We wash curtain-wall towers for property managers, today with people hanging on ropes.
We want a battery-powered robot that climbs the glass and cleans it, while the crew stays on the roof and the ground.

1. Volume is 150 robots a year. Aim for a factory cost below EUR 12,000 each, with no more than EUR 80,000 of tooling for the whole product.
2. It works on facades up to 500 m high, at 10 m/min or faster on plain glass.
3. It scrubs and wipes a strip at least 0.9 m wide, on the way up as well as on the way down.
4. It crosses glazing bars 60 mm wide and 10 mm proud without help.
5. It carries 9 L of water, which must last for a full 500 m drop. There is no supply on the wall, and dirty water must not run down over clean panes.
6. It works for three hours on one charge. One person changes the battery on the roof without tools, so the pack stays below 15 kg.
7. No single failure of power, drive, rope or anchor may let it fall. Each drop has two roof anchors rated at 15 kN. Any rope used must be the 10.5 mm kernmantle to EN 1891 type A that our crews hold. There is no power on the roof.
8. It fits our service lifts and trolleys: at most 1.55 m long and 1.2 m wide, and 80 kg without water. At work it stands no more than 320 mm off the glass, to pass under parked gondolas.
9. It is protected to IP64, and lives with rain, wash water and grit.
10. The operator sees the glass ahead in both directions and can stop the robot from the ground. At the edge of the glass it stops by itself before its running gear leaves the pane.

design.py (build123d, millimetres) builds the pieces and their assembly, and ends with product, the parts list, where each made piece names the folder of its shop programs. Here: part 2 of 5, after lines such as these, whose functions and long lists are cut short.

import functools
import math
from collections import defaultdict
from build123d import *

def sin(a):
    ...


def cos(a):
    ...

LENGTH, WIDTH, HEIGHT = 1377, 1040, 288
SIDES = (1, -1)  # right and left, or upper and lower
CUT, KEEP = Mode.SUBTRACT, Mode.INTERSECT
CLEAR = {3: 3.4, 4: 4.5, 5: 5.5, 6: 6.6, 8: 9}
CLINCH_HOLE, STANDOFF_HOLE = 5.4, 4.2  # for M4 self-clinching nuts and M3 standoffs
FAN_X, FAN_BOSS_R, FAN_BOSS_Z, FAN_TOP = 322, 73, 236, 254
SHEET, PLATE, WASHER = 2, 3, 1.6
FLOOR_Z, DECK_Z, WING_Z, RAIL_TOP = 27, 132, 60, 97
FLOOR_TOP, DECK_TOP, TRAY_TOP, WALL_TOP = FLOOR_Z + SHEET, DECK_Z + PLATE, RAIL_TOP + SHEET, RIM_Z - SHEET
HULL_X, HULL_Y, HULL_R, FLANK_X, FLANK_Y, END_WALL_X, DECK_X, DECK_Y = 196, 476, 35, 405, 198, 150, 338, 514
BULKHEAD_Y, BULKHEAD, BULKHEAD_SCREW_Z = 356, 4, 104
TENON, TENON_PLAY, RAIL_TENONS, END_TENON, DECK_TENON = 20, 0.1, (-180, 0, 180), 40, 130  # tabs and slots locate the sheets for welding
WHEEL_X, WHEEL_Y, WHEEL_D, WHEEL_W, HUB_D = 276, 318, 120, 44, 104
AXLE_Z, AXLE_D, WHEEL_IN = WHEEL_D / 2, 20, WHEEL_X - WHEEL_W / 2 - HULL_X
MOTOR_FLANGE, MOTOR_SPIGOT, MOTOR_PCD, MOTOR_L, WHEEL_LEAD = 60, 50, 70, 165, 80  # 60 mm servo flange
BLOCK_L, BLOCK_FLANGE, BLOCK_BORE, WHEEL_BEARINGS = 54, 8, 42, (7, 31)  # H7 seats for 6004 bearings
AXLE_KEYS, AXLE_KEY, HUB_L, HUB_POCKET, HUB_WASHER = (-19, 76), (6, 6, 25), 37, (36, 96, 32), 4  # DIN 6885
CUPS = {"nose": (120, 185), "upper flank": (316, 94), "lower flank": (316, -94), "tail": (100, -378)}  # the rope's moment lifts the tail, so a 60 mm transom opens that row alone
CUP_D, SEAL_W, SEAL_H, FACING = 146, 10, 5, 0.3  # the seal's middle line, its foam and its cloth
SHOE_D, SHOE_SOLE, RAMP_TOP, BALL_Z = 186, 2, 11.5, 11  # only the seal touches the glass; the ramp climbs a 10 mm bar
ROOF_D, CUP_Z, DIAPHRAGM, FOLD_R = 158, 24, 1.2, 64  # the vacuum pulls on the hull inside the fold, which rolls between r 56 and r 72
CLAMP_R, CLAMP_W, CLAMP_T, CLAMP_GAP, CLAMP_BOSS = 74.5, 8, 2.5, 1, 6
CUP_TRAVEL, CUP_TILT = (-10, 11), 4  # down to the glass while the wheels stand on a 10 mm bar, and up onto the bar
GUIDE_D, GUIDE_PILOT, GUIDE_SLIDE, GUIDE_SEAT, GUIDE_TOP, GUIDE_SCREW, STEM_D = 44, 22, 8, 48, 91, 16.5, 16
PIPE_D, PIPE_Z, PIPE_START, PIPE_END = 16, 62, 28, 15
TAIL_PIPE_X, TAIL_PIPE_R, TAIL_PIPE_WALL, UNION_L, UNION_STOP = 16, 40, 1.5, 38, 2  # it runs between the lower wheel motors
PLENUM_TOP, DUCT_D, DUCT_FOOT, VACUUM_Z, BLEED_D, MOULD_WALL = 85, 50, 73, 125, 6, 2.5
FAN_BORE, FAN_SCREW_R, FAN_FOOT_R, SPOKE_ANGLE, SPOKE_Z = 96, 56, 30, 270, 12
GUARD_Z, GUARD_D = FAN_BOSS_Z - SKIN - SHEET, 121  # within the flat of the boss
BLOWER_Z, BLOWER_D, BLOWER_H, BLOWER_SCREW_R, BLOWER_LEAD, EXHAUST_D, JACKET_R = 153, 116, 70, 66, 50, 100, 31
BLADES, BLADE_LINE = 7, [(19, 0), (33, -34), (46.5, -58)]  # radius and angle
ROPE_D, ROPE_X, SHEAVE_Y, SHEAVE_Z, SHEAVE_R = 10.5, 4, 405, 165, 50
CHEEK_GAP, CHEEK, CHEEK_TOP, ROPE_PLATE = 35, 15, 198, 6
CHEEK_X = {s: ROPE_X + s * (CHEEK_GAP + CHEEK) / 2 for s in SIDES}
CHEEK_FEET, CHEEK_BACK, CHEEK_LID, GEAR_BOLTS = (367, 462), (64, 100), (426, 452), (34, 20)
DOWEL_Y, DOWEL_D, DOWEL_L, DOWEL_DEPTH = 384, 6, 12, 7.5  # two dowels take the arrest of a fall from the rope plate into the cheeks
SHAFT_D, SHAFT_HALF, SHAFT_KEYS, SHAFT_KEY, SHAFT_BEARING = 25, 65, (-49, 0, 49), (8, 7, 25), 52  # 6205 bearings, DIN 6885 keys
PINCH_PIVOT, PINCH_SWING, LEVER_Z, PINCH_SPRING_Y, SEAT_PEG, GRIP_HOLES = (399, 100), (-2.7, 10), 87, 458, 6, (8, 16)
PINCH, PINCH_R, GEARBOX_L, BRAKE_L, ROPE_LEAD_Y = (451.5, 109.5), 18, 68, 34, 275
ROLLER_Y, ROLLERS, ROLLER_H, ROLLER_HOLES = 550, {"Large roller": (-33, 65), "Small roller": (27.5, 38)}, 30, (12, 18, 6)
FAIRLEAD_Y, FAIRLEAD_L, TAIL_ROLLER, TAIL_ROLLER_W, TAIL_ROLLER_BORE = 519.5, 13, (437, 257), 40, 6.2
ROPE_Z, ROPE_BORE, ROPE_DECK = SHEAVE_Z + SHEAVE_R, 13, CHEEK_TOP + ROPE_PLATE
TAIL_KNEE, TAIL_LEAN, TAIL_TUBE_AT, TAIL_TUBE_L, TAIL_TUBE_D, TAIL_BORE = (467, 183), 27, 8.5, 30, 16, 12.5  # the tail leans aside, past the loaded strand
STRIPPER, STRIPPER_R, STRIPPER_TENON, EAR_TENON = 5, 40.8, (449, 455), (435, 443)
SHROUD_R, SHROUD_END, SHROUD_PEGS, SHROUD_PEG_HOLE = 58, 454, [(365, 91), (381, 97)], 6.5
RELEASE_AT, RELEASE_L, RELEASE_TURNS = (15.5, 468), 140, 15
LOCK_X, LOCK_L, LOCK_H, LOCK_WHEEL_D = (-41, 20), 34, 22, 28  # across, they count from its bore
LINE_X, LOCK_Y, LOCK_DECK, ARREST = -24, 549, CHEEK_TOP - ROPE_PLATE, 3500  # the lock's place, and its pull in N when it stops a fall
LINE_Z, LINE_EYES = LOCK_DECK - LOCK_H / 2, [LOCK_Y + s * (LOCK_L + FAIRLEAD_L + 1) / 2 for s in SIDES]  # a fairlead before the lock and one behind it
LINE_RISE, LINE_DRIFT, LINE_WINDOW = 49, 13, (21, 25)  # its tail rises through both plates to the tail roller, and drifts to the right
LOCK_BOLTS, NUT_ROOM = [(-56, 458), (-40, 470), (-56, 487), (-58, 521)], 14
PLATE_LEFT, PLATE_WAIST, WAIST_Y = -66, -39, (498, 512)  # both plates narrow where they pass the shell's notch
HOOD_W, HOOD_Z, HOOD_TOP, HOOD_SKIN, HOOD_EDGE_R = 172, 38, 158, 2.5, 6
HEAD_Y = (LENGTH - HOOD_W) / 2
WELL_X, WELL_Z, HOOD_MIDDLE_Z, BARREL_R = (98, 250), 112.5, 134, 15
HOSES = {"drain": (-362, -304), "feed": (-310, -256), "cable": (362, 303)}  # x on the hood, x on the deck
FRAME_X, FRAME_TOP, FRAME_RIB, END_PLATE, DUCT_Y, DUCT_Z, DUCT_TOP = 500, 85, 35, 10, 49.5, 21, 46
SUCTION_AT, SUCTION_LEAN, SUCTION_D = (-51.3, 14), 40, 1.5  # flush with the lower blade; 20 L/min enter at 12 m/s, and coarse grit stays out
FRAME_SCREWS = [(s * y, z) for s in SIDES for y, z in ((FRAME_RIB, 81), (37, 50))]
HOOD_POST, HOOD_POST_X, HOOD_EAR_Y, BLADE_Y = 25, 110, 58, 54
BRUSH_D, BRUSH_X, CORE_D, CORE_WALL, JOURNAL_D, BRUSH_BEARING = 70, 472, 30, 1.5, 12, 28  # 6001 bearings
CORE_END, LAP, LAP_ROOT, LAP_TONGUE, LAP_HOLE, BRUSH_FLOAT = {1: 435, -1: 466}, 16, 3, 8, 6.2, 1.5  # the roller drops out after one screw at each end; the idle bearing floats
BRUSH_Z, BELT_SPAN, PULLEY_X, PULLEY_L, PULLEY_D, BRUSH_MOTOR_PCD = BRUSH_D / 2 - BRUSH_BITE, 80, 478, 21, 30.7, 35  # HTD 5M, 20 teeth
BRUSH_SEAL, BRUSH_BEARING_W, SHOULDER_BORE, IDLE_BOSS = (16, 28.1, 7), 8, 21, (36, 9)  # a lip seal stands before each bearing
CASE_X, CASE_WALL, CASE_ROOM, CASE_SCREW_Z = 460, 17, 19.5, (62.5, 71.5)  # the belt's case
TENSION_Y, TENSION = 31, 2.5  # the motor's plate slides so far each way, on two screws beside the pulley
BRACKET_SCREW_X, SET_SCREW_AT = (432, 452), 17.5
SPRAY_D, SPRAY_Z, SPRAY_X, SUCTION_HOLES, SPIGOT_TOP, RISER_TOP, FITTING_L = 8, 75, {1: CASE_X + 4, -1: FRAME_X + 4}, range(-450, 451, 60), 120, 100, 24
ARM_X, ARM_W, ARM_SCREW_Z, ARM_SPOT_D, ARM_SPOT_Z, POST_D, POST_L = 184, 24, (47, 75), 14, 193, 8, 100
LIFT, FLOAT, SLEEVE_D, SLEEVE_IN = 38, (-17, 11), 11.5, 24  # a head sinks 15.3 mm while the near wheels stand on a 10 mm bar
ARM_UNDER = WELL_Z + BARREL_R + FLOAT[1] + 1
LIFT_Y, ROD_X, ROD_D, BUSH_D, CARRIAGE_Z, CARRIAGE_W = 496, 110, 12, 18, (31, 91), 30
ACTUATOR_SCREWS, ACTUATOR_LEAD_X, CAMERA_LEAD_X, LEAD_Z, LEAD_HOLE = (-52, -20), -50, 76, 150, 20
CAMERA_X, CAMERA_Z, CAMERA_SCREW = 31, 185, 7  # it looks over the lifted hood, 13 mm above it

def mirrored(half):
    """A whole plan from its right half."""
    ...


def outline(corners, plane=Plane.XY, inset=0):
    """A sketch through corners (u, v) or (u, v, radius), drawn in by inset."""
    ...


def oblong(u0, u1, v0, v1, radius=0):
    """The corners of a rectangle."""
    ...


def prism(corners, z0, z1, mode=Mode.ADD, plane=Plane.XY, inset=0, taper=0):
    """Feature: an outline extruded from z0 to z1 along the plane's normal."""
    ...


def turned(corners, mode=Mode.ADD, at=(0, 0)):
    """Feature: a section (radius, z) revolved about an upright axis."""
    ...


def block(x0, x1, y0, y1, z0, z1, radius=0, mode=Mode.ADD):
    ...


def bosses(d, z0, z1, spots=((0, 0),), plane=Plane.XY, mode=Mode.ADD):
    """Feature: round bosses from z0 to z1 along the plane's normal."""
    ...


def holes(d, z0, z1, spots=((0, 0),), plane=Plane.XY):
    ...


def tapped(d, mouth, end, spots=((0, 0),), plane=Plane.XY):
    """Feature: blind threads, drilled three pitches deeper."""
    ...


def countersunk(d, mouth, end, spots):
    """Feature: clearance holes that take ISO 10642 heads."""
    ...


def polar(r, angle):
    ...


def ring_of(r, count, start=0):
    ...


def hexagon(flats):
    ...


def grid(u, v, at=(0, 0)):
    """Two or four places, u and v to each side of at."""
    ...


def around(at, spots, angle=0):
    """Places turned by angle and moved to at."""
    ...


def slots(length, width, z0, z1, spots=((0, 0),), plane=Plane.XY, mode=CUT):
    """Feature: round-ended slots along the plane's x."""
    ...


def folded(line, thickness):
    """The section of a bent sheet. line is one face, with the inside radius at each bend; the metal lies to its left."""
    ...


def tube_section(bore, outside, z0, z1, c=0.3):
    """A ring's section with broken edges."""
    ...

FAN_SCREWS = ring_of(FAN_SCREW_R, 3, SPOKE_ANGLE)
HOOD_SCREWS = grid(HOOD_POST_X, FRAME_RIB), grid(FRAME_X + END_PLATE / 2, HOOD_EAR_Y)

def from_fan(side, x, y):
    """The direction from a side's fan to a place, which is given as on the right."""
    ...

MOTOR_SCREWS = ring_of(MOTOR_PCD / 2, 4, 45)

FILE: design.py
# Wheel drives

BLOCK_SECTION = [(25.5, 0), (40.5, 0), (41, 0.5), (41, BLOCK_FLANGE), (26, BLOCK_FLANGE), (26, BLOCK_L - 1), (25, BLOCK_L), (21.7, BLOCK_L), (BLOCK_BORE / 2, BLOCK_L - 1.2), (BLOCK_BORE / 2, 4.5), (22, 3.5), (MOTOR_SPIGOT / 2, 3.5), (MOTOR_SPIGOT / 2, 0.5)]
BLOCK_GROOVES = [(44.5, z, z + 1.85) for z in (WHEEL_BEARINGS[0] + 12, WHEEL_BEARINGS[1] - 1.85)]  # DIN 472 42 x 1.75
AXLE_END = WHEEL_IN + HUB_L - 1
AXLE_SECTION = [(0, -34), (9.2, -34), (AXLE_D / 2, -33.2), (AXLE_D / 2, WHEEL_BEARINGS[1] + 12), (12, WHEEL_BEARINGS[1] + 12), (12.5, WHEEL_BEARINGS[1] + 13.5), (12.5, WHEEL_IN), (AXLE_D / 2, WHEEL_IN), (AXLE_D / 2, AXLE_END - 0.8), (9.2, AXLE_END), (0, AXLE_END)]
AXLE_GROOVE = (19, WHEEL_BEARINGS[0] - 1.3, WHEEL_BEARINGS[0])  # DIN 471 20 x 1.2
HUB_SECTION = [(10.7, 0), (HUB_D / 2 - 1, 0), (HUB_D / 2, 1), (HUB_D / 2, WHEEL_W - 1), (HUB_D / 2 - 1, WHEEL_W), (47, WHEEL_W), (42, HUB_L), (10.5, HUB_L), (AXLE_D / 2, HUB_L - 0.5), (AXLE_D / 2, 0.7)]


def key_depth(key):
    """How deep a DIN 6885 key lies in its shaft."""
    return key[1] / 2 + 0.5


def keyseats(d, key, places):
    """Feature: keyseats on the +x side of an upright shaft."""
    slots(key[2], key[0], d / 2 - key_depth(key), d, [(z, 0) for z in places], Plane((0, 0, 0), x_dir=(0, 0, 1), z_dir=(1, 0, 0)))


def keyway_top(d, key):
    return d / 2 + key[1] - key_depth(key) + 0.3


def keyway(d, key, z0, z1):
    """Feature: the keyway of a hub."""
    block(0, keyway_top(d, key), -key[0] / 2, key[0] / 2, z0, z1, mode=CUT)


def make_bearing_block():
    half = MOTOR_FLANGE / 2
    with BuildPart() as housing:
        turned(BLOCK_SECTION)
        for groove in BLOCK_GROOVES:
            holes(*groove)
        block(-half, half, -half, half, 0, BLOCK_L, mode=KEEP)
        holes(CLEAR[5], 0, BLOCK_FLANGE, MOTOR_SCREWS)
    return housing.part


def make_axle():
    d, z0, z1 = AXLE_GROOVE
    with BuildPart() as axle:
        turned(AXLE_SECTION)
        turned(oblong(d / 2, AXLE_D, z0, z1), CUT)
        keyseats(AXLE_D, AXLE_KEY, AXLE_KEYS)
        tapped(8, AXLE_END, AXLE_END - 17)
    return axle.part


def make_hub():
    inner, outer, depth = HUB_POCKET
    with BuildPart() as hub:
        turned(HUB_SECTION)
        turned(oblong(inner / 2, outer / 2, 0, depth), CUT)
        keyway(AXLE_D, AXLE_KEY, 0, HUB_L)
    return hub.part


def make_hub_washer():
    with BuildPart() as washer:
        bosses(30, 0, HUB_WASHER)
        holes(CLEAR[8] - 0.5, 0, HUB_WASHER)
    return washer.part


def make_tyre():
    r = WHEEL_D / 2
    with BuildPart() as tyre:
        turned([(HUB_D / 2, 0), (r, 1.5, 3), (r, WHEEL_W - 1.5, 3), (HUB_D / 2, WHEEL_W)])
    return tyre.part


def make_wheel_motor():
    """From its flange, along -z: gearbox, motor, brake and drive."""
    half = MOTOR_FLANGE / 2
    with BuildPart() as motor:
        block(-half, half, -half, half, -14, 0, 5)
        bosses(58, -66, -14)
        block(-half, half, -half, half, -MOTOR_L, -66, 8)
        bosses(MOTOR_SPIGOT - 0.04, 0, 7)
        bosses(13, half - 1, half + 8, [(0, -WHEEL_LEAD)], Plane.YZ)
        holes(32.2, -36, 7)
        holes(5, -12, 0, MOTOR_SCREWS)
    return motor.part


def make_sleeve(d, key, outside, length):
    """The keyed hollow shaft of a gear motor or brake."""
    with BuildPart() as sleeve:
        turned(tube_section(d, outside, 0, length, 0.5))
        keyway(d, key, 0, length)
    return sleeve.part


# Suction units

STEM_FOOT, STEM_HEAD, STEM_R, STEM_BORE, STEM_THREAD, RESTRICTOR_D = 6, GUIDE_SEAT - CUP_TRAVEL[0], STEM_D / 2 - 0.05, 9, (10, 1, 12), 7
STEM_TOP, GUIDE_FOOT, SEAL_TOP = STEM_HEAD + 3, CUP_Z + SHEET, FACING + SEAL_H
SHOE_TOP, CLAMP_SCREWS = SEAL_TOP + MOULD_WALL, ring_of(CLAMP_R, 6, 30)
STEM_SECTION = [(STEM_BORE / 2, STEM_FOOT), (math.sqrt(STEM_R**2 - (BALL_Z - STEM_FOOT) ** 2), STEM_FOOT), (STEM_R, BALL_Z), (STEM_R, STEM_HEAD), (11.5, STEM_HEAD), (11.5, STEM_TOP - 0.4), (11.1, STEM_TOP), (STEM_BORE / 2, STEM_TOP)]
PLUG_STOP, PLUG_THREAD, PLUG_L = STEM_TOP + CUP_TRAVEL[1] - GUIDE_TOP, (30, 1.5), 9
GUIDE_SECTION = [(8.5, GUIDE_FOOT), (GUIDE_PILOT / 2 - 0.5, GUIDE_FOOT), (GUIDE_PILOT / 2, GUIDE_FOOT + 0.5), (GUIDE_PILOT / 2, FLOOR_TOP), (GUIDE_D / 2, FLOOR_TOP), (GUIDE_D / 2, GUIDE_TOP - 1), (GUIDE_D / 2 - 1, GUIDE_TOP), (14.25, GUIDE_TOP), (14.25, GUIDE_SEAT), (8.7, GUIDE_SEAT), (STEM_D / 2, GUIDE_SEAT - 1.5), (STEM_D / 2, GUIDE_FOOT + 0.5)]
PLUG_SECTION = [(0, PLUG_STOP), (6, PLUG_STOP), (7.5, PLUG_STOP + 1.5), (7.5, -PLUG_L), (14, -PLUG_L), (15, 1 - PLUG_L), (15, 0), (19, 0), (19, 3.5), (18.5, 4), (0, 4)]
PLUG_RELIEF, PLUG_PINS = (27.6, -2.5, 0), grid(8, 0)


def make_turned(section):
    """A piece that is all turned, or a round moulding."""
    with BuildPart() as piece:
        turned(section)
    return piece.part


def make_cup_shoe():
    """A saucer that rocks on its stem's ball. The seal lies in the groove under it, the diaphragm rolls on its top, and its rim is a ramp."""
    inner, outer, rim, t, hub = (CUP_D - SEAL_W) / 2 - FACING, (CUP_D + SEAL_W) / 2 + FACING, SHOE_D / 2, MOULD_WALL, STEM_FOOT + 1
    groove = [(inner - 2, SEAL_TOP, 0.8), (inner - 1.6, SHOE_SOLE, 0.5), (inner - 0.1, SHOE_SOLE, 0.5), (inner, SEAL_TOP), (outer, SEAL_TOP), (outer + 0.1, SHOE_SOLE), (outer + 1.2, SHOE_SOLE)]
    under = [(0, hub), (14, hub), (48, SEAL_TOP), *groove, (rim, RAMP_TOP)]
    over = [(rim, RAMP_TOP + 1.5), (rim - 2.2, RAMP_TOP + 1.5), (outer + 5, SHOE_TOP, 2), (48, SHOE_TOP), (14, hub + t), (11.2, hub + t, 0.8), (11, BALL_Z), (0, BALL_Z)]
    with BuildPart() as shoe:
        turned(under + over)
        with Locations((0, 0, BALL_Z)):
            Sphere(STEM_R + 0.15, mode=CUT)
        for r, spots in ((10, ring_of(34, 4, 45)), (4.3, grid(0, GUIDE_SCREW))):  # for the air, and for the plate's screws
            for at in spots:
                turned([(0, 0), (r, 0), (r + 0.3, BALL_Z), (0, BALL_Z)], CUT, at)
        bosses(CLAMP_BOSS, SHOE_TOP, SHOE_TOP + CLAMP_GAP, CLAMP_SCREWS)
        countersunk(3, SEAL_TOP, SHOE_TOP + CLAMP_GAP, CLAMP_SCREWS)
    return shoe.part


def seal_section(grow=0):
    inner, outer = (CUP_D - SEAL_W) / 2 - grow, (CUP_D + SEAL_W) / 2 + grow
    return [(inner, SEAL_TOP), (inner + 0.1, FACING - grow, 2 + grow), (outer - 0.1, FACING - grow, 3 + grow), (outer, SEAL_TOP)]


def make_cup_seal():
    """Soft closed-cell EPDM. The vacuum squeezes it by about 1 mm, so that it follows warp and closes round grit."""
    return make_turned(seal_section())


def make_seal_facing():
    """PTFE-coated cloth, drawn over the seal; both its edges lie in the shoe's groove."""
    with BuildPart() as facing:
        turned(seal_section(FACING))
        turned(seal_section(), CUT)
    return facing.part


def make_cup_diaphragm():
    """Moulded round the unprimed plate. Its fold opens outward: the air outside keeps it in tension, and lays it on the plate and the shoe, between which it rolls. Its lower lip ends in a bead behind the clamps."""
    t, rim, bead, middle, r = DIAPHRAGM, ROOF_D / 2, CLAMP_R + CLAMP_W / 2 + 0.2, (CUP_Z + SHOE_TOP) / 2, (CUP_Z - SHOE_TOP) / 2
    land = [(27, FLOOR_Z), (26, FLOOR_Z + 0.2), (GUIDE_PILOT / 2, FLOOR_Z + 0.2)]  # drawn free; it seals on the floor
    with BuildPart() as diaphragm:
        with Locations((0, 0, middle)):
            Torus(FOLD_R, r)
            Torus(FOLD_R, r - t, mode=CUT)
        bosses(2 * FOLD_R, 0, FLOOR_Z, mode=KEEP)
        turned([(FOLD_R, CUP_Z - t), (rim + 1.5, CUP_Z - t, 1), (rim + 1.5, FLOOR_Z, 1), *land, (GUIDE_PILOT / 2, GUIDE_FOOT), (rim, GUIDE_FOOT), (rim, CUP_Z), (FOLD_R, CUP_Z)])
        turned([(FOLD_R, SHOE_TOP), (bead + 2.5, SHOE_TOP), (bead + 2.5, SHOE_TOP + 3.5, 1), (bead, SHOE_TOP + 3.5, 1), (bead, SHOE_TOP + t), (FOLD_R, SHOE_TOP + t)])
        holes(CLAMP_BOSS, SHOE_TOP, SHOE_TOP + t, CLAMP_SCREWS)
        holes(CLEAR[4], GUIDE_FOOT, FLOOR_TOP, grid(0, GUIDE_SCREW))
    return diaphragm.part


def make_cup_clamp():
    """Half a ring. Seated on the shoe's bosses, it squeezes the diaphragm's lip by a sixth."""
    with BuildPart() as clamp:
        turned(oblong(CLAMP_R - CLAMP_W / 2, CLAMP_R + CLAMP_W / 2, 0, CLAMP_T))
        block(-SHOE_D, SHOE_D, 0.2, SHOE_D, 0, CLAMP_T, mode=KEEP)
        holes(3, 0, CLAMP_T, CLAMP_SCREWS[:3])
    return clamp.part


def make_cup_plate():
    """The chamber's roof. It seats on the guide's pilot."""
    with BuildPart() as plate:
        bosses(ROOF_D, 0, SHEET)
        holes(STEM_D + 1.5, 0, SHEET)
        holes(CLEAR[4], 0, SHEET, grid(0, GUIDE_SCREW))
    return plate.part


def make_cup_stem():
    with BuildPart() as stem:
        with BuildSketch(Plane.XZ):
            with BuildLine():
                Polyline(*STEM_SECTION[2:], *STEM_SECTION[:2])
                RadiusArc(*STEM_SECTION[1:3], -STEM_R)
            make_face()
        revolve()
        holes(STEM_THREAD[0], STEM_FOOT, STEM_FOOT + STEM_THREAD[2])
    return stem.part


def make_cup_guide():
    """Its pipe enters from -x."""
    with BuildPart() as guide:
        turned(GUIDE_SECTION)
        holes(PLUG_THREAD[0], GUIDE_TOP - PLUG_L - 2, GUIDE_TOP)
        holes(PIPE_D - 0.1, -GUIDE_D, 0, [(0, PIPE_Z)], Plane.YZ)
        tapped(4, FLOOR_TOP, FLOOR_TOP + 12, grid(0, GUIDE_SCREW))
    return guide.part


def make_guide_plug():
    d, z0, z1 = PLUG_RELIEF
    with BuildPart() as plug:
        turned(PLUG_SECTION)
        turned(oblong(d / 2, GUIDE_D, z0, z1), CUT)
        for at in PLUG_PINS:  # for a pin spanner
            turned([(0, -3.2), (2, -2), (2, 4), (0, 4)], CUT, at)
    return plug.part


def make_restrictor():
    """Keeps the shoe on its ball. It never shuts: an open cup draws 4.3 L/s, so it takes hold again, and its duct's sensor reads 3 kPa less."""
    with BuildPart() as jet:
        prism(hexagon(17), -3, 0)
        bosses(STEM_THREAD[0], 0, 9)
        holes(RESTRICTOR_D, -3, 9)
    return jet.part


def pipe_length(x, y):
    return round(math.hypot(FAN_X - x, y) - PIPE_START - PIPE_END)


def make_tube(d, wall, length):
    with BuildPart() as tube:
        bosses(d, 0, length)
        holes(d - 2 * wall, 0, length)
    return tube.part


UNION_AT = PIPE_START + pipe_length(*CUPS["nose"]) + UNION_STOP / 2  # from the fan's axis


def tail_pipe_corners():
    """The right tail pipe, from its union to its guide."""
    angle, (x, y) = -from_fan(1, *CUPS["nose"]), CUPS["tail"]
    return [*around((FAN_X, 0), [(UNION_AT + UNION_STOP / 2, 0), ((TAIL_PIPE_X - FAN_X) / cos(angle), 0)], angle), (TAIL_PIPE_X, y), (x - PIPE_END, y)]


def make_tail_pipe():
    with BuildPart() as pipe:
        with BuildLine() as path:
            FilletPolyline(*tail_pipe_corners(), radius=TAIL_PIPE_R)
        with BuildSketch(Plane(path.wire() @ 0, z_dir=path.wire() % 0)):
            Circle(PIPE_D / 2)
            Circle(PIPE_D / 2 - TAIL_PIPE_WALL, mode=CUT)
        sweep(path=path.wire())
    return pipe.part


def make_pipe_union():
    with BuildPart() as union:
        turned(tube_section(PIPE_D, 24, -UNION_L / 2, UNION_L / 2, 0.8))
        turned(oblong(PIPE_D / 2 - TAIL_PIPE_WALL, PIPE_D / 2, -UNION_STOP / 2, UNION_STOP / 2))
    return union.part


PLENUM_SECTION = [(0, FLOOR_TOP), (39.5, FLOOR_TOP), (40, FLOOR_TOP + 0.5), (40, PLENUM_TOP - 10), (30, PLENUM_TOP), (DUCT_D / 2 + 0.8, PLENUM_TOP), (DUCT_D / 2 + 0.1, PLENUM_TOP - 0.7), (DUCT_D / 2 + 0.1, DUCT_FOOT), (22, DUCT_FOOT), (22, FLOOR_TOP + 14), (0, FLOOR_TOP + 14)]
PIPE_ANGLES = [s * from_fan(1, *CUPS[row]) for s in SIDES for row in ("nose", "upper flank")]
BLOWER_SCREWS = ring_of(BLOWER_SCREW_R, 3)


def make_plenum():
    """Gathers four cups' pipes. The inner cups lie toward -x."""
    with BuildPart() as plenum:
        turned(PLENUM_SECTION)
        for angle in PIPE_ANGLES:
            holes(PIPE_D + 0.2, 0, 45, [(0, PIPE_Z)], Plane.YZ.rotated((0, 0, angle)))
        tapped(4, FLOOR_TOP, FLOOR_TOP + 12, grid(FAN_FOOT_R, 0))
    return plenum.part


def make_fan_duct():
    with BuildPart() as duct:
        turned(oblong(DUCT_D / 2 - SHEET, DUCT_D / 2, DUCT_FOOT, BLOWER_Z - 0.5))
        holes(10.1, -DUCT_D, 0, [(0, VACUUM_Z)], Plane.YZ)
        holes(BLEED_D, 0, DUCT_D, [(0, VACUUM_Z)], Plane.YZ)  # bleeds 3 L/s through the impeller when all cups are tight
    return duct.part


def make_fan_flange():
    with BuildPart() as flange:
        prism([(x, y, 9) for x, y in ring_of(BLOWER_SCREW_R + 18, 3)], 0, PLATE)
        holes(DUCT_D + 0.2, 0, PLATE)
        holes(CLINCH_HOLE, 0, PLATE, BLOWER_SCREWS)
    return flange.part


def blade_outline():
    """One backward-curved blade."""
    with BuildSketch() as blade:
        with BuildLine():
            arc = ThreePointArc(*[polar(r, angle) for r, angle in BLADE_LINE])
        SlotArc(arc, 2)
    return blade.sketch


def make_fan_guard():
    """Lies under the shell, on the screws of the fan ring; its 6 mm slots keep fingers out"""
    with BuildPart() as guard:
        bosses(GUARD_D, 0, SHEET)
        for r in range(14, 46, 8):
            turned(oblong(r, r + 6, 0, SHEET), CUT)
        for k in range(3):
            prism(around((0, 0), oblong(0, FAN_SCREW_R, -4, 4), SPOKE_ANGLE + 120 * k), 0, SHEET)
        holes(CLEAR[4], 0, SHEET, FAN_SCREWS)
    return guard.part


def make_exhaust_seal():
    """Drawn free: the guard squeezes it by a third, and may lie 3 mm aside."""
    return make_tube(EXHAUST_D - 2, 7, 1.5 * (GUARD_Z - BLOWER_Z - BLOWER_H))


def make_fan_ring():
    high, bore, spoke = FAN_TOP - FAN_BOSS_Z, FAN_BORE / 2, SPOKE_Z
    with BuildPart() as coring:
        turned([(bore + 2.4, 0), (bore + 2.7, high - MOULD_WALL), (53.7, high - MOULD_WALL), (62.4, 3.2), (62.6, 0)])
        for at in FAN_SCREWS:
            turned([(0, -1), (7.4, -1), (7.8, high), (0, high)], CUT, at)
    with BuildPart() as ring:
        turned([(bore + 0.2, 0), (65, 0), (64.9, 4, 2), (55, high, 3), (bore + 0.2, high, 2), (bore, spoke)])
        add(coring.part, mode=CUT)
        turned([(0, high - 3.5), (12.3, high - 3.5), (12.5, spoke), (15, spoke), (14.8, high - 1, 2), (0, high - 1)])
        for k in range(3):
            prism(around((0, 0), oblong(13, bore + 1, -4, 4), SPOKE_ANGLE + 120 * k), spoke, spoke + MOULD_WALL)
        for at in FAN_SCREWS:
            turned([(0, 0), (2.4, 0), (2.4, 2), (4.3, 2), (4.6, high), (0, high)], CUT, at)
    return ring.part


def make_fan_stator():
    """The blower's housing, from its foot. The working air leaves outside the motor's jacket; 10 L/s of cooling air come from the hull through three hollow struts."""
    r, neck, inlet = BLOWER_D / 2, EXHAUST_D / 2, DUCT_D / 2 - SHEET - 0.2
    with BuildPart() as stator:
        turned([(20, -10), (inlet - 1, -10), (inlet, -8), (inlet, 0), (r, 0), (r, 34, 6), (neck, 40), (neck, BLOWER_H), (neck - 8, BLOWER_H), (neck - 3, 38), (r - 3, 32), (r - 3, 3), (20, 3)])
        turned([(0, 23), (JACKET_R + 2, 23), (JACKET_R + 2, BLOWER_H), (JACKET_R, BLOWER_H), (JACKET_R, 26), (25, 26), (25, 56, 3), (0, 56)])
        for k in range(3):
            prism(around((0, 0), oblong(JACKET_R - 1, neck - 2, -13.5, 13.5), 120 * k), 39.5, 54.5)
            prism(around((0, 0), oblong(26, r, -12, 12), 120 * k), 41, 53, CUT)
            prism(around((0, 0), oblong(r - 2.5, BLOWER_SCREW_R + 7, -8, 8, 3), 120 * k), 0, 4)
        holes(CLEAR[4], 0, 4, BLOWER_SCREWS)
        holes(8.05, 23, 56)
    return stator.part


def make_fan_rotor():
    """Shaft, impeller and cooling fan, which come balanced as one."""
    with BuildPart() as rotor:
        bosses(8, 10, 60)
        bosses(96, 19, 21)
        bosses(28, 59, 67)
        for k in range(BLADES):
            turn = Rot(0, 0, 360 * k / BLADES)
            extrude(Pos(0, 0, 5) * turn * blade_outline(), amount=14, dir=(0, 0, 1))
            with Locations(turn * Pos(JACKET_R - 10, 0, 63) * Rot(35, 0, 0)):
                Box(18, 11, 1.2)
    return rotor.part


# Rope unit

SHEAVE_SECTION = [(13.2, -17.5), (16.5, -17.5), (16.5, -11), (56, -11), (57, -10), (57, 10), (56, 11), (16.5, 11), (16.5, 17.5), (13.2, 17.5), (SHAFT_D / 2, 16.8), (SHAFT_D / 2, -16.8)]
SHEAVE_GROOVE = [(57, -7.15), (40, -2.9), (40, 2.9), (57, 7.15)]  # 28 degree wedge for EN 1891 rope: it holds 1.5 kN at a friction of 0.12
SHAFT_SECTION = [(0, -SHAFT_HALF), *tube_section(0, SHAFT_D, -SHAFT_HALF, SHAFT_HALF, 0.8)[1:5], (0, SHAFT_HALF)]
PINCH_SECTION = [(4.05, -15), (6.5, -15), (6.5, -4), (PINCH_R - 1, -4), (PINCH_R, -3), (PINCH_R, 3), (PINCH_R - 1, 4), (6.5, 4), (6.5, 15), (4.05, 15)]
SEAT_SECTION = [(0, -SHEET), (SEAT_PEG / 2 - 0.3, -SHEET), (SEAT_PEG / 2 + 0.04, -1.5), (SEAT_PEG / 2 + 0.04, 0), (14, 0), (14, SHEET), (9.5, SHEET), (3.5, 27.5), (0, 27.5)]

GEAR_SCREWS = grid(*GEAR_BOLTS, (SHEAVE_Y, SHEAVE_Z))
PLATE_SCREWS, PLATE_DOWELS = [(x, y) for x in CHEEK_X.values() for y in CHEEK_LID], [(x, DOWEL_Y) for x in CHEEK_X.values()]
LOCK_SCREWS, LOCK_WHEEL = [(13, -10), (13, 10), (-35, 11.5)], (-(ROPE_D + LOCK_WHEEL_D) / 2, 0)
FAIRLEAD_SCREWS = grid(11, 0)
ROPE_EYE_SCREWS = around((ROPE_X, FAIRLEAD_Y), FAIRLEAD_SCREWS)
PLATE_HOLES, PLATE_THREADS = {5: PLATE_SCREWS, 6: LOCK_BOLTS}, [RELEASE_AT, *[(x, ROLLER_Y) for x, _ in ROLLERS.values()]]
LOCK_PLATE_SCREWS = {4: [p for y in LINE_EYES for p in around((LINE_X, y), FAIRLEAD_SCREWS)], 6: [(LINE_X + u, LOCK_Y - v) for u, v in LOCK_SCREWS]}
WAIST = [(PLATE_LEFT, WAIST_Y[1], 5), (PLATE_WAIST, WAIST_Y[1], 6), (PLATE_WAIST, WAIST_Y[0], 6), (PLATE_LEFT, WAIST_Y[0], 5)]
LINE_WAY = (sin(LINE_DRIFT), -cos(LINE_DRIFT) * cos(LINE_RISE), cos(LINE_DRIFT) * sin(LINE_RISE))
TAIL_ROLLER_SECTION = [(TAIL_ROLLER_BORE / 2, 0.3), *tube_section(0, 14, 0.3, TAIL_ROLLER_W - 0.3)[1:5], (TAIL_ROLLER_BORE / 2, TAIL_ROLLER_W - 0.3)]
TAIL_TUBE_SECTION = [(TAIL_TUBE_D / 2 - 0.5, 0), (TAIL_TUBE_D / 2, 0), (TAIL_TUBE_D / 2, TAIL_TUBE_L - 5), (10.5, TAIL_TUBE_L - 2.5), (10.5, TAIL_TUBE_L), (TAIL_BORE / 2, TAIL_TUBE_L, 4), (TAIL_BORE / 2, 2, 6)]


def make_sheave():
    with BuildPart() as sheave:
        turned(SHEAVE_SECTION)
        turned(SHEAVE_GROOVE, CUT)
        holes(GRIP_HOLES[0], -CHEEK, CHEEK, ring_of(SHEAVE_R, GRIP_HOLES[1]))  # the wedged rope bulges into them
        keyway(SHAFT_D, SHAFT_KEY, -CHEEK_GAP, CHEEK_GAP)
    return sheave.part


def make_sheave_shaft():
    with BuildPart() as shaft:
        turned(SHAFT_SECTION)
        keyseats(SHAFT_D, SHAFT_KEY, SHAFT_KEYS)
    return shaft.part


def make_pinch_roller():
    return make_turned(PINCH_SECTION)


def make_pinch_lever():
    """A channel between the cheeks. Its spring presses the roller on a new rope with 540 N. The roller follows the rope 8 mm into the groove, until half the rope's section is left, and still presses with 350 N"""
    half, y0, y1, (y, z) = CHEEK_GAP / 2 - 0.3, PINCH_PIVOT[0] - 9, PINCH_SPRING_Y + 14, PINCH
    with BuildPart() as lever:
        prism(folded([(-half, z + 9), (-half, LEVER_Z, SHEET), (half, LEVER_Z, SHEET), (half, z + 9)], SHEET), -y1, -y0, plane=Plane.XZ)
        prism([(y0, LEVER_Z), (y1, LEVER_Z), (y1, z - 10, 6), (y + 8, z + 9, 6), (y - 10, z + 9, 10), (y0, PINCH_PIVOT[1] + 7, 6)], -CHEEK_GAP, CHEEK_GAP, KEEP, Plane.YZ)
        holes(POST_D + 0.2, -CHEEK_GAP, CHEEK_GAP, [PINCH_PIVOT, PINCH], Plane.YZ)
        holes(SEAT_PEG, LEVER_Z, LEVER_Z + SHEET, [(0, PINCH_SPRING_Y)])
    return lever.part


def make_pinch_pin():
    """Shut in between the cheeks"""
    with BuildPart() as pin:
        bosses(POST_D, 0.3 - CHEEK_GAP / 2, CHEEK_GAP / 2 - 0.3)
    return pin.part


def make_spring_seat():
    """Two stand tip to tip in the spring, and end the lever's travel"""
    return make_turned(SEAT_SECTION)


def cheek_blank():
    """Drawn in the robot's y and z."""
    back = HULL_Y - SHEET
    with BuildPart() as blank:
        prism([(BULKHEAD_Y, FLOOR_TOP), (back, FLOOR_TOP), (back, CHEEK_TOP), (BULKHEAD_Y, CHEEK_TOP, 10)], -CHEEK / 2, CHEEK / 2)
        block(378, 450, 42, 88, -CHEEK, CHEEK, 10, CUT)
    return blank.part


def make_cheek(side):
    with BuildPart() as cheek:
        add(cheek_blank())
        holes(SHAFT_BEARING, -CHEEK, CHEEK, [(SHEAVE_Y, SHEAVE_Z)])
        holes(6, -CHEEK, CHEEK, GEAR_SCREWS)
        holes(6 if side > 0 else POST_D + 0.1, -CHEEK, CHEEK, [PINCH_PIVOT])
        tapped(8, -FLOOR_TOP, -FLOOR_TOP - 17, [(y, 0) for y in CHEEK_FEET], Plane.XZ)
        tapped(5, -CHEEK_TOP, 12 - CHEEK_TOP, [(y, 0) for y in CHEEK_LID], Plane.XZ)
        tapped(8, HULL_Y - SHEET, HULL_Y - SHEET - 16, [(z, 0) for z in CHEEK_BACK], Plane.YZ)
        tapped(8, BULKHEAD_Y, BULKHEAD_Y + 14, [(BULKHEAD_SCREW_Z, 0)], Plane.YZ)
        holes(SHROUD_PEG_HOLE, -CHEEK, CHEEK, SHROUD_PEGS)
        holes(DOWEL_D, -CHEEK_TOP, DOWEL_DEPTH - CHEEK_TOP, [(DOWEL_Y, 0)], Plane.XZ)
    return cheek.part


def on_line(z):
    """The point at which the safety line's rising tail passes height z."""
    knee = Vector(LINE_X, LINE_EYES[1] - FAIRLEAD_L / 2, LINE_Z + 1)
    return knee + Vector(LINE_WAY) * ((z - knee.Z) / LINE_WAY[2])


def line_window(z):
    """Feature: the safety line's way through a plate that lies on z"""
    (x, y, _), (w, l) = on_line(z + ROPE_PLATE / 2), LINE_WINDOW
    prism(around((round(x), round(y)), oblong(-w / 2, w / 2, -l / 2, l / 2, 6)), 0, ROPE_PLATE, CUT)


def rope_plate_blank():
    """Forked between the rollers, so that the rope may lead 18 degrees toward the wall. Its broad left leg takes the arrest of a fall to the cheek."""
    x0, x1, y, back = CHEEK_X[-1] - CHEEK / 2 - 3.5, CHEEK_X[1] + CHEEK / 2 + 2, DOWEL_Y - 10, TAIL_KNEE[0] + 10.5
    rear = [(PLATE_LEFT, 440, 20), (x0, y + 20, 20), (x0, y, 3), (ROPE_X - 14, y, 3), (ROPE_X - 14, 457), (-18, 457, 3), (-18, back, 3), (9, back, 3), (9, 461, 3), (ROPE_X + 14, 461, 3), (ROPE_X + 14, y, 3), (x1, y, 3)]
    fork = [(ROPE_X + 8, 562, 4), (ROPE_X + 8, 527, 6), (ROPE_X - 8, 527, 6), (ROPE_X - 8, 562, 4)]
    plan = [*rear, (x1, 530, 5), (70, 530, 4), (70, 542, 4), (44, 546, 6), (38, 562, 8), *fork, (-44, 562, 8), (-50, 546, 6), (-70, 542, 4), *WAIST]
    with BuildPart() as blank:
        prism(plan, 0, ROPE_PLATE)
        line_window(CHEEK_TOP)
    return blank.part


def make_rope_plate():
    with BuildPart() as plate:
        add(rope_plate_blank())
        for d, spots in PLATE_HOLES.items():
            holes(CLEAR[d], 0, ROPE_PLATE, spots)
        countersunk(4, 0, ROPE_PLATE, ROPE_EYE_SCREWS)
        holes(6, 0, ROPE_PLATE, PLATE_THREADS)
        holes(DOWEL_D, 0, ROPE_PLATE, PLATE_DOWELS)
    return plate.part


def lock_plate_blank():
    """Carries the rope lock and its fairleads under the rope plate, clear of the large roller's nut, and doubles that plate's waist"""
    beside, ahead, back, front = CHEEK_X[-1] - CHEEK / 2 - 1, HULL_Y + 2, LOCK_BOLTS[0][1] - 9, LINE_EYES[0] + FAIRLEAD_L / 2
    plan = [(PLATE_LEFT, back, 5), (beside, back, 5), (beside, ahead, 3), (10, ahead, 10), (10, 527, 20), (LINE_X + 19, front, 6), (LINE_X - 19, front, 6), (-70, 546, 8), *WAIST]
    with BuildPart() as blank:
        prism(plan, 0, ROPE_PLATE)
        line_window(LOCK_DECK)
        holes(NUT_ROOM, 0, ROPE_PLATE, [(ROLLERS["Large roller"][0], ROLLER_Y)])
    return blank.part


def make_lock_plate():
    with BuildPart() as plate:
        add(lock_plate_blank())
        holes(CLEAR[6], 0, ROPE_PLATE, LOCK_BOLTS)
        for d, spots in LOCK_PLATE_SCREWS.items():
            countersunk(d, ROPE_PLATE, 0, spots)
    return plate.part


def on_sheave(r, angle):
    return SHEAVE_Y + r * cos(angle), SHEAVE_Z + r * sin(angle)


TAIL_WAY = (-sin(TAIL_LEAN), 0, cos(TAIL_LEAN))


def on_tail(along):
    """A point of the tail tube's axis, so far from its lower mouth."""
    return Vector(ROPE_X, *TAIL_KNEE) + Vector(TAIL_WAY) * (TAIL_TUBE_AT + along)


def make_rope_guide():
    """A bridge on the rope plate, under the heads of its screws. Stripper, tail tube and the roller's ears are welded into it"""
    x0, x1, y0, y1, (y, z) = CHEEK_X[-1] - 9, CHEEK_X[1] + 9, CHEEK_LID[0] - 8, CHEEK_LID[1] + 9, TAIL_KNEE
    slope, back, half = sin(TAIL_LEAN) / cos(TAIL_LEAN), STRIPPER_TENON[0], STRIPPER / 2 + TENON_PLAY
    with BuildPart() as bridge:
        prism([(x0, y0, 3), (ROPE_X - 13, y0, 3), (ROPE_X - 13, back, 2), (ROPE_X + 13, back, 2), (ROPE_X + 13, y0, 3), (x1, y0, 3), (x1, y1, 3), (9, y1, 2), (9, y, 2), (x0, y, 3)], 0, PLATE)
        slots(TAIL_TUBE_D / cos(TAIL_LEAN) + PLATE * slope + 0.1, TAIL_TUBE_D + 0.1, 0, PLATE, [(ROPE_X - (ROPE_DECK + PLATE / 2 - z) * slope, y)])
        block(ROPE_X - half, ROPE_X + half, *STRIPPER_TENON, 0, PLATE, mode=CUT)
        for s in SIDES:
            prism(oblong(s * TAIL_ROLLER_W / 2, s * (TAIL_ROLLER_W / 2 + PLATE), *EAR_TENON), 0, PLATE, CUT, inset=-TENON_PLAY)
        holes(CLEAR[5], 0, PLATE, PLATE_SCREWS)
    return bridge.part


def make_stripper():
    """Drawn in the robot's y and z. Its tip lies at the groove's root, and its back leads the rope out to the tail tube"""
    (y0, y1), (y, z), top = STRIPPER_TENON, TAIL_KNEE, ROPE_DECK + PLATE
    ramp, wall = y - TAIL_BORE / 2, y - TAIL_TUBE_D / 2 - 0.3
    with BuildPart() as stripper:
        prism([on_sheave(STRIPPER_R - 3, -30), on_sheave(STRIPPER_R + 1, -30), (ramp, z - 7, 30), (ramp, z + 7), (wall, z + 7), (wall, ROPE_DECK), (y1, ROPE_DECK), (y1, top), (y0, top), (y0, ROPE_DECK), on_sheave(STRIPPER_R - 3, 25)], -STRIPPER / 2, STRIPPER / 2)
        holes(2 * STRIPPER_R, -STRIPPER, STRIPPER, [(SHEAVE_Y, SHEAVE_Z)])
    return stripper.part


def make_tail_tube():
    """Polished, and bell-mouthed at both ends"""
    return make_turned(TAIL_TUBE_SECTION)


def make_roller_ear():
    """Drawn in the robot's y and z."""
    (y0, y1), (y, z), foot = EAR_TENON, TAIL_ROLLER, ROPE_DECK + PLATE
    with BuildPart() as ear:
        prism([(y0, foot), (y0, ROPE_DECK + 0.5), (y1, ROPE_DECK + 0.5), (y1, foot), (y1 + 3, foot), (y + 6.5, z + 6.5, 6), (y - 6.5, z + 6.5, 6), (y0 - 3, foot)], -PLATE / 2, PLATE / 2)
        holes(6, -PLATE, PLATE, [TAIL_ROLLER])
    return ear.part


def make_rope_shroud():
    """Leads a rope's end from the fairlead round the sheave to the pinch roller. Its pegs lie in both cheeks"""
    centre, half, outside = [(SHEAVE_Y, SHEAVE_Z)], CHEEK_GAP / 2 - 0.2, SHROUD_R + 2.8
    with BuildPart() as shroud:
        bosses(2 * outside, -11, 11, centre)
        prism([(358, 85, 3), (387, 85, 3), (387, 116), (358, 134)], -half, half)
        holes(2 * SHROUD_R, -half, half, centre)
        prism([centre[0], on_sheave(90, -70), on_sheave(120, 0), on_sheave(90, 90)], -half, half, CUT)
        block(SHEAVE_Y, SHROUD_END, SHEAVE_Z + SHROUD_R, SHEAVE_Z + outside, -11, 11)
        for z in (-11, 8):
            block(SHROUD_END - 14, SHROUD_END, ROPE_Z - 2, SHEAVE_Z + outside, z, z + 3)
        bosses(SHROUD_PEG_HOLE - 0.3, -half - 7, half + 7, SHROUD_PEGS)
    return shroud.part


def make_release_screw():
    """From its tip. Fifteen turns open the pinch for reeving and hold it open; backed off, it stops the lever short of the groove"""
    with BuildPart() as screw:
        turned([(0, 0), (3, 0, 2.9), (3, RELEASE_L), (6, RELEASE_L), (6, RELEASE_L + 5), (12.5, RELEASE_L + 6), (12.5, RELEASE_L + 13, 3), (0, RELEASE_L + 13)])
        holes(7, RELEASE_L, RELEASE_L + 13, ring_of(14, 7))
    return screw.part


def make_rope_lock():
    """Its toothed wheel rolls on the safety line, and jams it when the robot falls faster than 0.5 m/s"""
    z = LOCK_H / 2
    with BuildPart() as lock:
        block(*LOCK_X, -LOCK_L / 2, LOCK_L / 2, 0, LOCK_H, 3)
        holes(ROPE_BORE, -LOCK_L / 2, LOCK_L / 2, [(0, z)], Plane.XZ)
        holes(LOCK_WHEEL_D + 1, z - 7.1, z + 7.1, [LOCK_WHEEL])
        holes(8.1, 0, LOCK_H, [LOCK_WHEEL])
        holes(6, 0, 13, LOCK_SCREWS)
    return lock.part


def make_lock_wheel():
    z = LOCK_H / 2
    with BuildPart() as wheel:
        prism([polar(LOCK_WHEEL_D / 2 - 1.5 * (k % 2), 7.5 * k) for k in range(48)], z - 7, z + 7)
        bosses(8, 0.5, LOCK_H)
    return wheel.part


def make_fairlead():
    """A closed eye, bell-mouthed at both ends."""
    half, z, r = FAIRLEAD_L / 2, ROPE_Z - ROPE_DECK, ROPE_BORE / 2
    with BuildPart() as bell:
        turned([(0, -half - 1), (r + 4.1, -half - 1), (r + 4.1, -half), (r, -half, 4), (r, half, 4), (r + 4.1, half), (r + 4.1, half + 1), (0, half + 1)])
    with BuildPart() as eye:
        prism(mirrored([(14.5, 0), (14.5, z + 13, 13)]), -half, half, plane=Plane.XZ)
        add(aim((0, 0, z), AHEAD) * bell.part, mode=CUT)
        holes(4, 0, 8, FAIRLEAD_SCREWS)
    return eye.part


def roller_section(name):
    r, top = ROLLERS[name][1] / 2 - 0.8, ROLLER_H - 0.3
    return [(4.1, 0), (9, 0), (9, 1), (r - 1, 1), (r, 2), (r, top - 2), (r - 2, top), (4.1, top)]


def make_roller(name):
    d, r, count = ROLLER_HOLES
    with BuildPart() as roller:
        turned(roller_section(name))
        if name == "Large roller":
            holes(d, 0, ROLLER_H, ring_of(r, count))
    return roller.part


def make_tail_roller():
    return make_turned(TAIL_ROLLER_SECTION)


def make_rope_motor():
    """Right-angle gear motor, drawn in the robot's y and z from its mounting face."""
    with BuildPart() as motor:
        block(SHEAVE_Y - 42, SHEAVE_Y + 42, SHEAVE_Z - 42, SHEAVE_Z + 32, 0, GEARBOX_L, 8)
        prism(oblong(SHEAVE_Z - 30, SHEAVE_Z + 30, 4, 64, 8), 232, SHEAVE_Y - 42, plane=Plane.YZ)
        bosses(15, 60, 72, [(ROPE_LEAD_Y, SHEAVE_Z)])
        holes(38.2, 0, 36, [(SHEAVE_Y, SHEAVE_Z)])
        holes(CLEAR[6], 0, GEARBOX_L, GEAR_SCREWS)
    return motor.part


def make_overspeed_brake():
    with BuildPart() as brake:
        block(SHEAVE_Y - 42, SHEAVE_Y + 42, SHEAVE_Z - 31, SHEAVE_Z + 31, -BRAKE_L, 0, 10)
        holes(38.2, 1 - BRAKE_L, 0, [(SHEAVE_Y, SHEAVE_Z)])
        holes(CLEAR[6], -BRAKE_L, 0, GEAR_SCREWS)
    return brake.part


# Head lifts

ROD_L = DECK_Z - FLOOR_TOP
ROD_SECTION = [(0, 0), *tube_section(0, ROD_D - 0.06, 0, ROD_L, 0.5)[1:5], (0, ROD_L)]
CARRIAGE_H = CARRIAGE_Z[1] - CARRIAGE_Z[0]
BUSH_SECTION = [(ROD_D / 2 + 0.05, -CARRIAGE_H - 1), (8.5, -CARRIAGE_H - 1), (BUSH_D / 2 + 0.03, -CARRIAGE_H), (BUSH_D / 2 + 0.03, 0), (11, 0), (11, 1.5), (ROD_D / 2 + 0.05, 1.5)]
ARM_BACK = LIFT_Y + CARRIAGE_W / 2
ARM_PROFILE = [(ARM_BACK, 35), (536, 35, 5), (536, 80, 20), (548, 104, 20), (548, ARM_UNDER, 9), (676, ARM_UNDER, 5), (672, 186, 12), (548, 204, 18), (520, 142, 30), (520, 97, 9), (ARM_BACK, CARRIAGE_Z[1] - 2)]
POST_SEAT, SLEEVE_FOOT, SLEEVE_R = FRAME_TOP + POST_L + FLOAT[0], FRAME_TOP + FLOAT[1] - ARM_UNDER, SLEEVE_D / 2 + 0.04
SLEEVE_SECTION = [(4.1, SLEEVE_FOOT), (SLEEVE_R - 0.5, SLEEVE_FOOT), (SLEEVE_R, SLEEVE_FOOT + 1), (SLEEVE_R, -SHEET), (7.5, -SHEET), (7.5, 0), (SLEEVE_R, 0), (SLEEVE_R, SLEEVE_IN - 1), (SLEEVE_R - 0.5, SLEEVE_IN), (4.1, SLEEVE_IN)]


def make_guide_rod():
    with BuildPart() as rod:
        turned(ROD_SECTION)
        tapped(6, 0, 16)
        tapped(6, ROD_L, ROD_L - 16)
    return rod.part


def make_guide_bush():
    return make_turned(BUSH_SECTION)


def make_carriage():
    """A box section; the arms stand on its +y face"""
    (z0, z1), half, x = CARRIAGE_Z, CARRIAGE_W / 2, ARM_X + ARM_W / 2
    screws = [(s * ARM_X, z) for s in SIDES for z in ARM_SCREW_Z]
    with BuildPart() as carriage:
        block(-x, x, -half, half, z0, z1)
        block(-x, x, SHEET - half, half - SHEET, z0 + SHEET, z1 - SHEET, mode=CUT)
        holes(BUSH_D, z0, z1, grid(ROD_X, 0))
        holes(CLEAR[6], z0, z1)
        holes(12, z0, z0 + SHEET)
        holes(CLEAR[6], -half, half, screws, Plane.XZ)
        holes(12, 0, half, screws, Plane.XZ)
    return carriage.part


def make_head_arm():
    """Drawn in the robot's y and z. Its bores hold the sleeves of the head's posts."""
    posts = grid(FRAME_RIB, 0, (HEAD_Y, 0))
    with BuildPart() as arm:
        prism(ARM_PROFILE, -ARM_W / 2, ARM_W / 2)
        holes(POST_D + 0.5, -HEIGHT, -ARM_UNDER, posts, Plane.XZ)
        for y, _ in posts:
            revolve(outline(around((y, ARM_UNDER), [(0, 0), (SLEEVE_D / 2, 0), (SLEEVE_D / 2, SLEEVE_IN + 0.5), (0, SLEEVE_IN + 4)])), Axis((y, 0, 0), (0, 1, 0)), mode=CUT)
        holes(ARM_SPOT_D, -HEIGHT, -POST_SEAT, posts, Plane.XZ)
        holes(ARM_SPOT_D, -HEIGHT, -ARM_SPOT_Z, [(HEAD_Y, 0)], Plane.XZ)  # a round recess over the barrel
        holes(6, ARM_BACK, ARM_BACK + 32, [(z, 0) for z in ARM_SCREW_Z], Plane.YZ)
    return arm.part


def make_post_sleeve():
    """Long enough to slide under the head's weight on the wall. The spring bears on its flange"""
    return make_turned(SLEEVE_SECTION)


def make_lift_actuator():
    with BuildPart() as case:
        block(-62, 16, -14, 14, 0, 24, 5)
        bosses(27, 24, 46, [(-44, 0)])
        bosses(27, 24, 55)
        bosses(16, -PLATE, 0)
        holes(10.1, -PLATE, 53)
        holes(4, 0, 9, [(x, 0) for x in ACTUATOR_SCREWS])
    return case.part


def make_lift_rod():
    with BuildPart() as rod:
        bosses(10, 0, 58)
        holes(6, 0, 16)
    return rod.part


def make_camera():
    """Stands on two posts, and looks along +y."""
    lens = CAMERA_Z - DECK_TOP - HOOD_POST
    with BuildPart() as camera:
        block(-13, 13, -12, 9, 0, lens + 9, 3)
        bosses(16, -15, 0, [(0, lens)], Plane.XZ)
        holes(4, 0, 9, grid(CAMERA_SCREW, 0))
    return camera.part


# Cleaning heads

BLADE_SLOT = [(BLADE_Y + 1.5, 14), (BLADE_Y + 1.5, 17), (BLADE_Y + 3, 17), (BLADE_Y + 3, 21), (BLADE_Y - 3, 21), (BLADE_Y - 3, 17), (BLADE_Y - 1.5, 17), (BLADE_Y - 1.5, 14)]
FRAME_SECTION = mirrored([(41, FRAME_TOP), (41, DUCT_TOP), (60, DUCT_TOP), (60, 14), *BLADE_SLOT, (48, 14), (41.5, DUCT_Z), (39, DUCT_Z), (39, 44), (33.5, 47), (33.5, 53), (39, 56), (39, 77.5), (30.5, 77.5), (28, FRAME_TOP - 2)])
FRAME_DUCTS = [[(s * y, z) for y, z, _ in oblong(41, 58, DUCT_Z + 2, DUCT_TOP - 2)] for s in SIDES]
BLADE_SECTION = [(y - BLADE_Y, z) for y, z in BLADE_SLOT] + [(-1.5, 6), (-0.4, 0), (0.4, 0), (1.5, 6)]
BELT_NOTCH = oblong(PULLEY_X - 3, FRAME_X + 20, -CASE_ROOM - 1, CASE_ROOM + 1, 6)
EAR_TOP = WELL_Z + 4 - HOOD_SKIN
END_PLATE_PLAN = mirrored([(26, 12, 6), (34, DUCT_Z, 6), (64, DUCT_Z, 3), (64, EAR_TOP), (51, EAR_TOP), (44, FRAME_TOP + 3, 6)])
RISER_SECTION = [(0, SPRAY_Z - 8), (7.5, SPRAY_Z - 8), (7.95, SPRAY_Z - 7.5), (7.95, FRAME_TOP), (9.5, FRAME_TOP), (9.5, FRAME_TOP + 3), (8, FRAME_TOP + 3), (8, RISER_TOP - 0.5), (7.5, RISER_TOP), (0, RISER_TOP)]
RISER_THREAD, BAR_PLUG_SECTION, BAR_SOCKET = (10, 1, 9), [(0, -5), (2.4, -5), (2.85, -4.5), (2.85, 0), (3.8, 0), (3.8, 0.6), (3.2, 1.2), (0, 1.2)], (SPRAY_D + 0.3, 7.5)
BRACKET_SCREWS = [(x, s * FRAME_RIB) for x in BRACKET_SCREW_X for s in SIDES]
SEAL_SCREWS = grid(28, 0, (0, BRUSH_Z))
BRUSH_MOTOR_SCREWS = ring_of(BRUSH_MOTOR_PCD / 2, 4, 45)
TENSION_SCREWS = grid(TENSION_Y, 0)
CASE_HALF, CASE_TOP, CASE_L = 39, FRAME_TOP - SHEET - 0.3, FRAME_X - CASE_X
CASE_PLAN = mirrored([(25, 10, 6), (CASE_HALF, 23, 3), (CASE_HALF, 42), (32, 46, 3.5), (32, 54, 3.5), (CASE_HALF, 58), (CASE_HALF, 76), (29, 76, 3.5), (26.5, CASE_TOP)])
CASE_TROUGH = mirrored([(CASE_ROOM + 4, 10, 18), (CASE_ROOM + 4, CASE_TOP)])
CASE_POCKET = oblong(-CASE_ROOM, CASE_ROOM, BRUSH_Z - CASE_ROOM, CASE_TOP + 20, 19)
CASE_SCREWS, CASE_DRAIN = [(CASE_WALL / 2, z) for z in CASE_SCREW_Z], (5, PULLEY_X + SET_SCREW_AT - CASE_X)


def suction_plane():
    """The mouths of the suction holes; its normal runs into the duct."""
    return Plane((0, *SUCTION_AT), x_dir=(1, 0, 0), z_dir=(0, sin(SUCTION_LEAN), cos(SUCTION_LEAN)))


def make_head_frame():
    """An extrusion: brush tunnel, two ducts and two blade slots. On the wall, water gathers on the lower blade and is sucked from its face into the lower duct."""
    with BuildPart() as frame:
        prism(FRAME_SECTION, -FRAME_X, FRAME_X, plane=Plane.YZ)
        for duct in FRAME_DUCTS:
            prism(duct, -FRAME_X, FRAME_X, CUT, Plane.YZ)
        prism(BELT_NOTCH, FRAME_TOP - 3, FRAME_TOP, CUT)
        holes(6, FRAME_TOP - 8, FRAME_TOP, grid(ARM_X, FRAME_RIB))
        holes(4, FRAME_TOP - 8, FRAME_TOP, HOOD_SCREWS[0] + BRACKET_SCREWS)
        holes(16, FRAME_TOP - 3, FRAME_TOP, [(HOSES["feed"][0], 0)])
        holes(11, DUCT_TOP - 3, DUCT_TOP, grid(0, DUCT_Y, (HOSES["drain"][0], 0)))
        holes(SUCTION_D, -1, 13, [(x, 0) for x in SUCTION_HOLES], suction_plane())
        holes(CLEAR[4], -DUCT_Y, DUCT_Y, around((CASE_X, 0), CASE_SCREWS), Plane.XZ)
        for s in SIDES:
            tapped(4, s * FRAME_X, s * (FRAME_X - 12), FRAME_SCREWS, Plane.YZ)
    return frame.part


def make_squeegee():
    with BuildPart() as blade:
        prism(BLADE_SECTION, -WIDTH / 2, WIDTH / 2, plane=Plane.YZ)
    return blade.part


def brush_seat(driven):
    return BRUSH_BEARING + (-0.08 if driven else 0.05)


def make_end_plate(driven):
    """Its inner face is z = 0. At the driven end it shuts the belt's case; at the other it carries the brush and the spray bar."""
    axis, (boss, high) = [(0, BRUSH_Z)], IDLE_BOSS
    with BuildPart() as plate:
        prism(END_PLATE_PLAN, -END_PLATE, 0)
        if not driven:
            bosses(boss, 0, high, axis)
            holes(brush_seat(False), -BRUSH_BEARING_W, high, axis)
            holes(SHOULDER_BORE, -END_PLATE, 0, axis)
            holes(BAR_SOCKET[0], -BAR_SOCKET[1], 0, [(0, SPRAY_Z)])
        holes(CLEAR[4], -END_PLATE, 0, FRAME_SCREWS)
        holes(4, -END_PLATE, 0, SEAL_SCREWS)
        tapped(4, -EAR_TOP, 11 - EAR_TOP, grid(HOOD_EAR_Y, 0, (0, -END_PLATE / 2)), Plane.XZ)
    return plate.part


def make_belt_case():
    """From its wet face: a wall across the tunnel, with the brush's seal and bearing and the spray bar's socket; behind it a dry trough for pulley and belt."""
    axis = [(0, BRUSH_Z)]
    with BuildPart() as case:
        prism(CASE_PLAN, 0, CASE_WALL)
        prism(CASE_TROUGH, CASE_WALL, CASE_L)
        prism(CASE_POCKET, CASE_WALL, CASE_L, CUT)
        holes(brush_seat(True), 0, BRUSH_SEAL[2] + BRUSH_BEARING_W, axis)
        holes(SHOULDER_BORE, 0, CASE_WALL, axis)
        holes(BAR_SOCKET[0], 0, BAR_SOCKET[1], [(0, SPRAY_Z)])
        holes(CASE_DRAIN[0], -BRUSH_Z, 0, [(0, CASE_DRAIN[1])], Plane.XZ)  # for the pulley's set screw, and as a drain
        for s in SIDES:
            tapped(4, s * CASE_HALF, s * (CASE_HALF - 12), [at[::-1] for at in CASE_SCREWS], Plane.YZ)
    return case.part


def make_end_seal():
    """Closes the room between the blades, so that no water runs off their ends."""
    with BuildPart() as seal:
        prism(mirrored([(BLADE_Y - 3.1, BRUSH_Z + 12, 3), (BLADE_Y - 3.1, 16.9), (BLADE_Y - 1.6, 16.9), (BLADE_Y - 1.6, 0)]), 0, SHEET)
        holes(CLEAR[4], 0, SHEET, SEAL_SCREWS)
    return seal.part


def make_seal_strip():
    with BuildPart() as strip:
        block(5 - BLADE_Y, BLADE_Y - 5, BRUSH_Z - 11, BRUSH_Z + 7, 0, SHEET, 3)
        holes(CLEAR[4], 0, SHEET, SEAL_SCREWS)
    return strip.part


def journal_section(driven):
    """From the core's end outward."""
    start, r, tip, seat = CORE_END[1 if driven else -1], CORE_D / 2, LAP_ROOT + 0.5, (JOURNAL_D + 0.01) / 2  # m5
    shoulder, end = (CASE_X + BRUSH_SEAL[2] - start, PULLEY_X + PULLEY_L - start) if driven else (FRAME_X - BRUSH_FLOAT - start, FRAME_X + BRUSH_BEARING_W - BRUSH_FLOAT - start)
    land = BRUSH_SEAL[0] / 2
    return [(0, tip), (r - 0.5, tip), (r, tip + 0.5), (r, tip + LAP + 4), (land, tip + LAP + 4), (land, shoulder - 1), (land - 0.4, shoulder), (seat, shoulder), (seat, end - 0.5), (seat - 0.5, end), (0, end)]


JOURNAL_FLAT = (JOURNAL_D / 2 - 1, PULLEY_X + SET_SCREW_AT - CORE_END[1], 8)  # height, place, width
CORE_L, LAP_SCREW = sum(CORE_END.values()), LAP_ROOT + 0.25 + LAP / 2
CORE_PLUG_SECTION = [(0, -15), (12.45, -15), (13.45, -14), (13.45, 0), (CORE_D / 2, 0), (CORE_D / 2, LAP_ROOT + LAP - 0.5), (CORE_D / 2 - 0.5, LAP_ROOT + LAP), (0, LAP_ROOT + LAP)]


def make_core_plug():
    """Welded into the core; its tongue lies on the journal's half."""
    with BuildPart() as plug:
        turned(CORE_PLUG_SECTION)
        for x0, x1 in ((-CORE_D, 0), (LAP_TONGUE, CORE_D)):
            block(x0, x1, -CORE_D, CORE_D, LAP_ROOT, LAP_ROOT + LAP, mode=CUT)
        holes(LAP_HOLE, 0, CORE_D, [(0, LAP_SCREW)], Plane.YZ)
    return plug.part


def make_journal(driven):
    high, at, wide = JOURNAL_FLAT
    with BuildPart() as journal:
        turned(journal_section(driven))
        block(0, CORE_D, -CORE_D, CORE_D, 0, LAP_ROOT + 0.5 + LAP, mode=CUT)
        holes(6, -CORE_D, 0, [(0, LAP_SCREW)], Plane.YZ)
        if driven:
            block(high, 10, -10, 10, at - wide / 2, at + wide / 2, mode=CUT)
    return journal.part


def make_bristles():
    """A tufted sleeve with twelve equal rows. Those on the glass, toward -y, are drawn pressed flat"""
    rows = [p for k in range(12) for p in around((0, 0), [(18, -2), (BRUSH_D / 2 - 0.4, -5), (BRUSH_D / 2 - 0.4, 5), (18, 2)], 30 * k)]
    with BuildPart() as sleeve:
        prism(rows, 0, CORE_L)
        holes(CORE_D + 0.1, 0, CORE_L)
        block(-BRUSH_D, BRUSH_D, -BRUSH_D, -BRUSH_Z, 0, CORE_L, mode=CUT)
    return sleeve.part
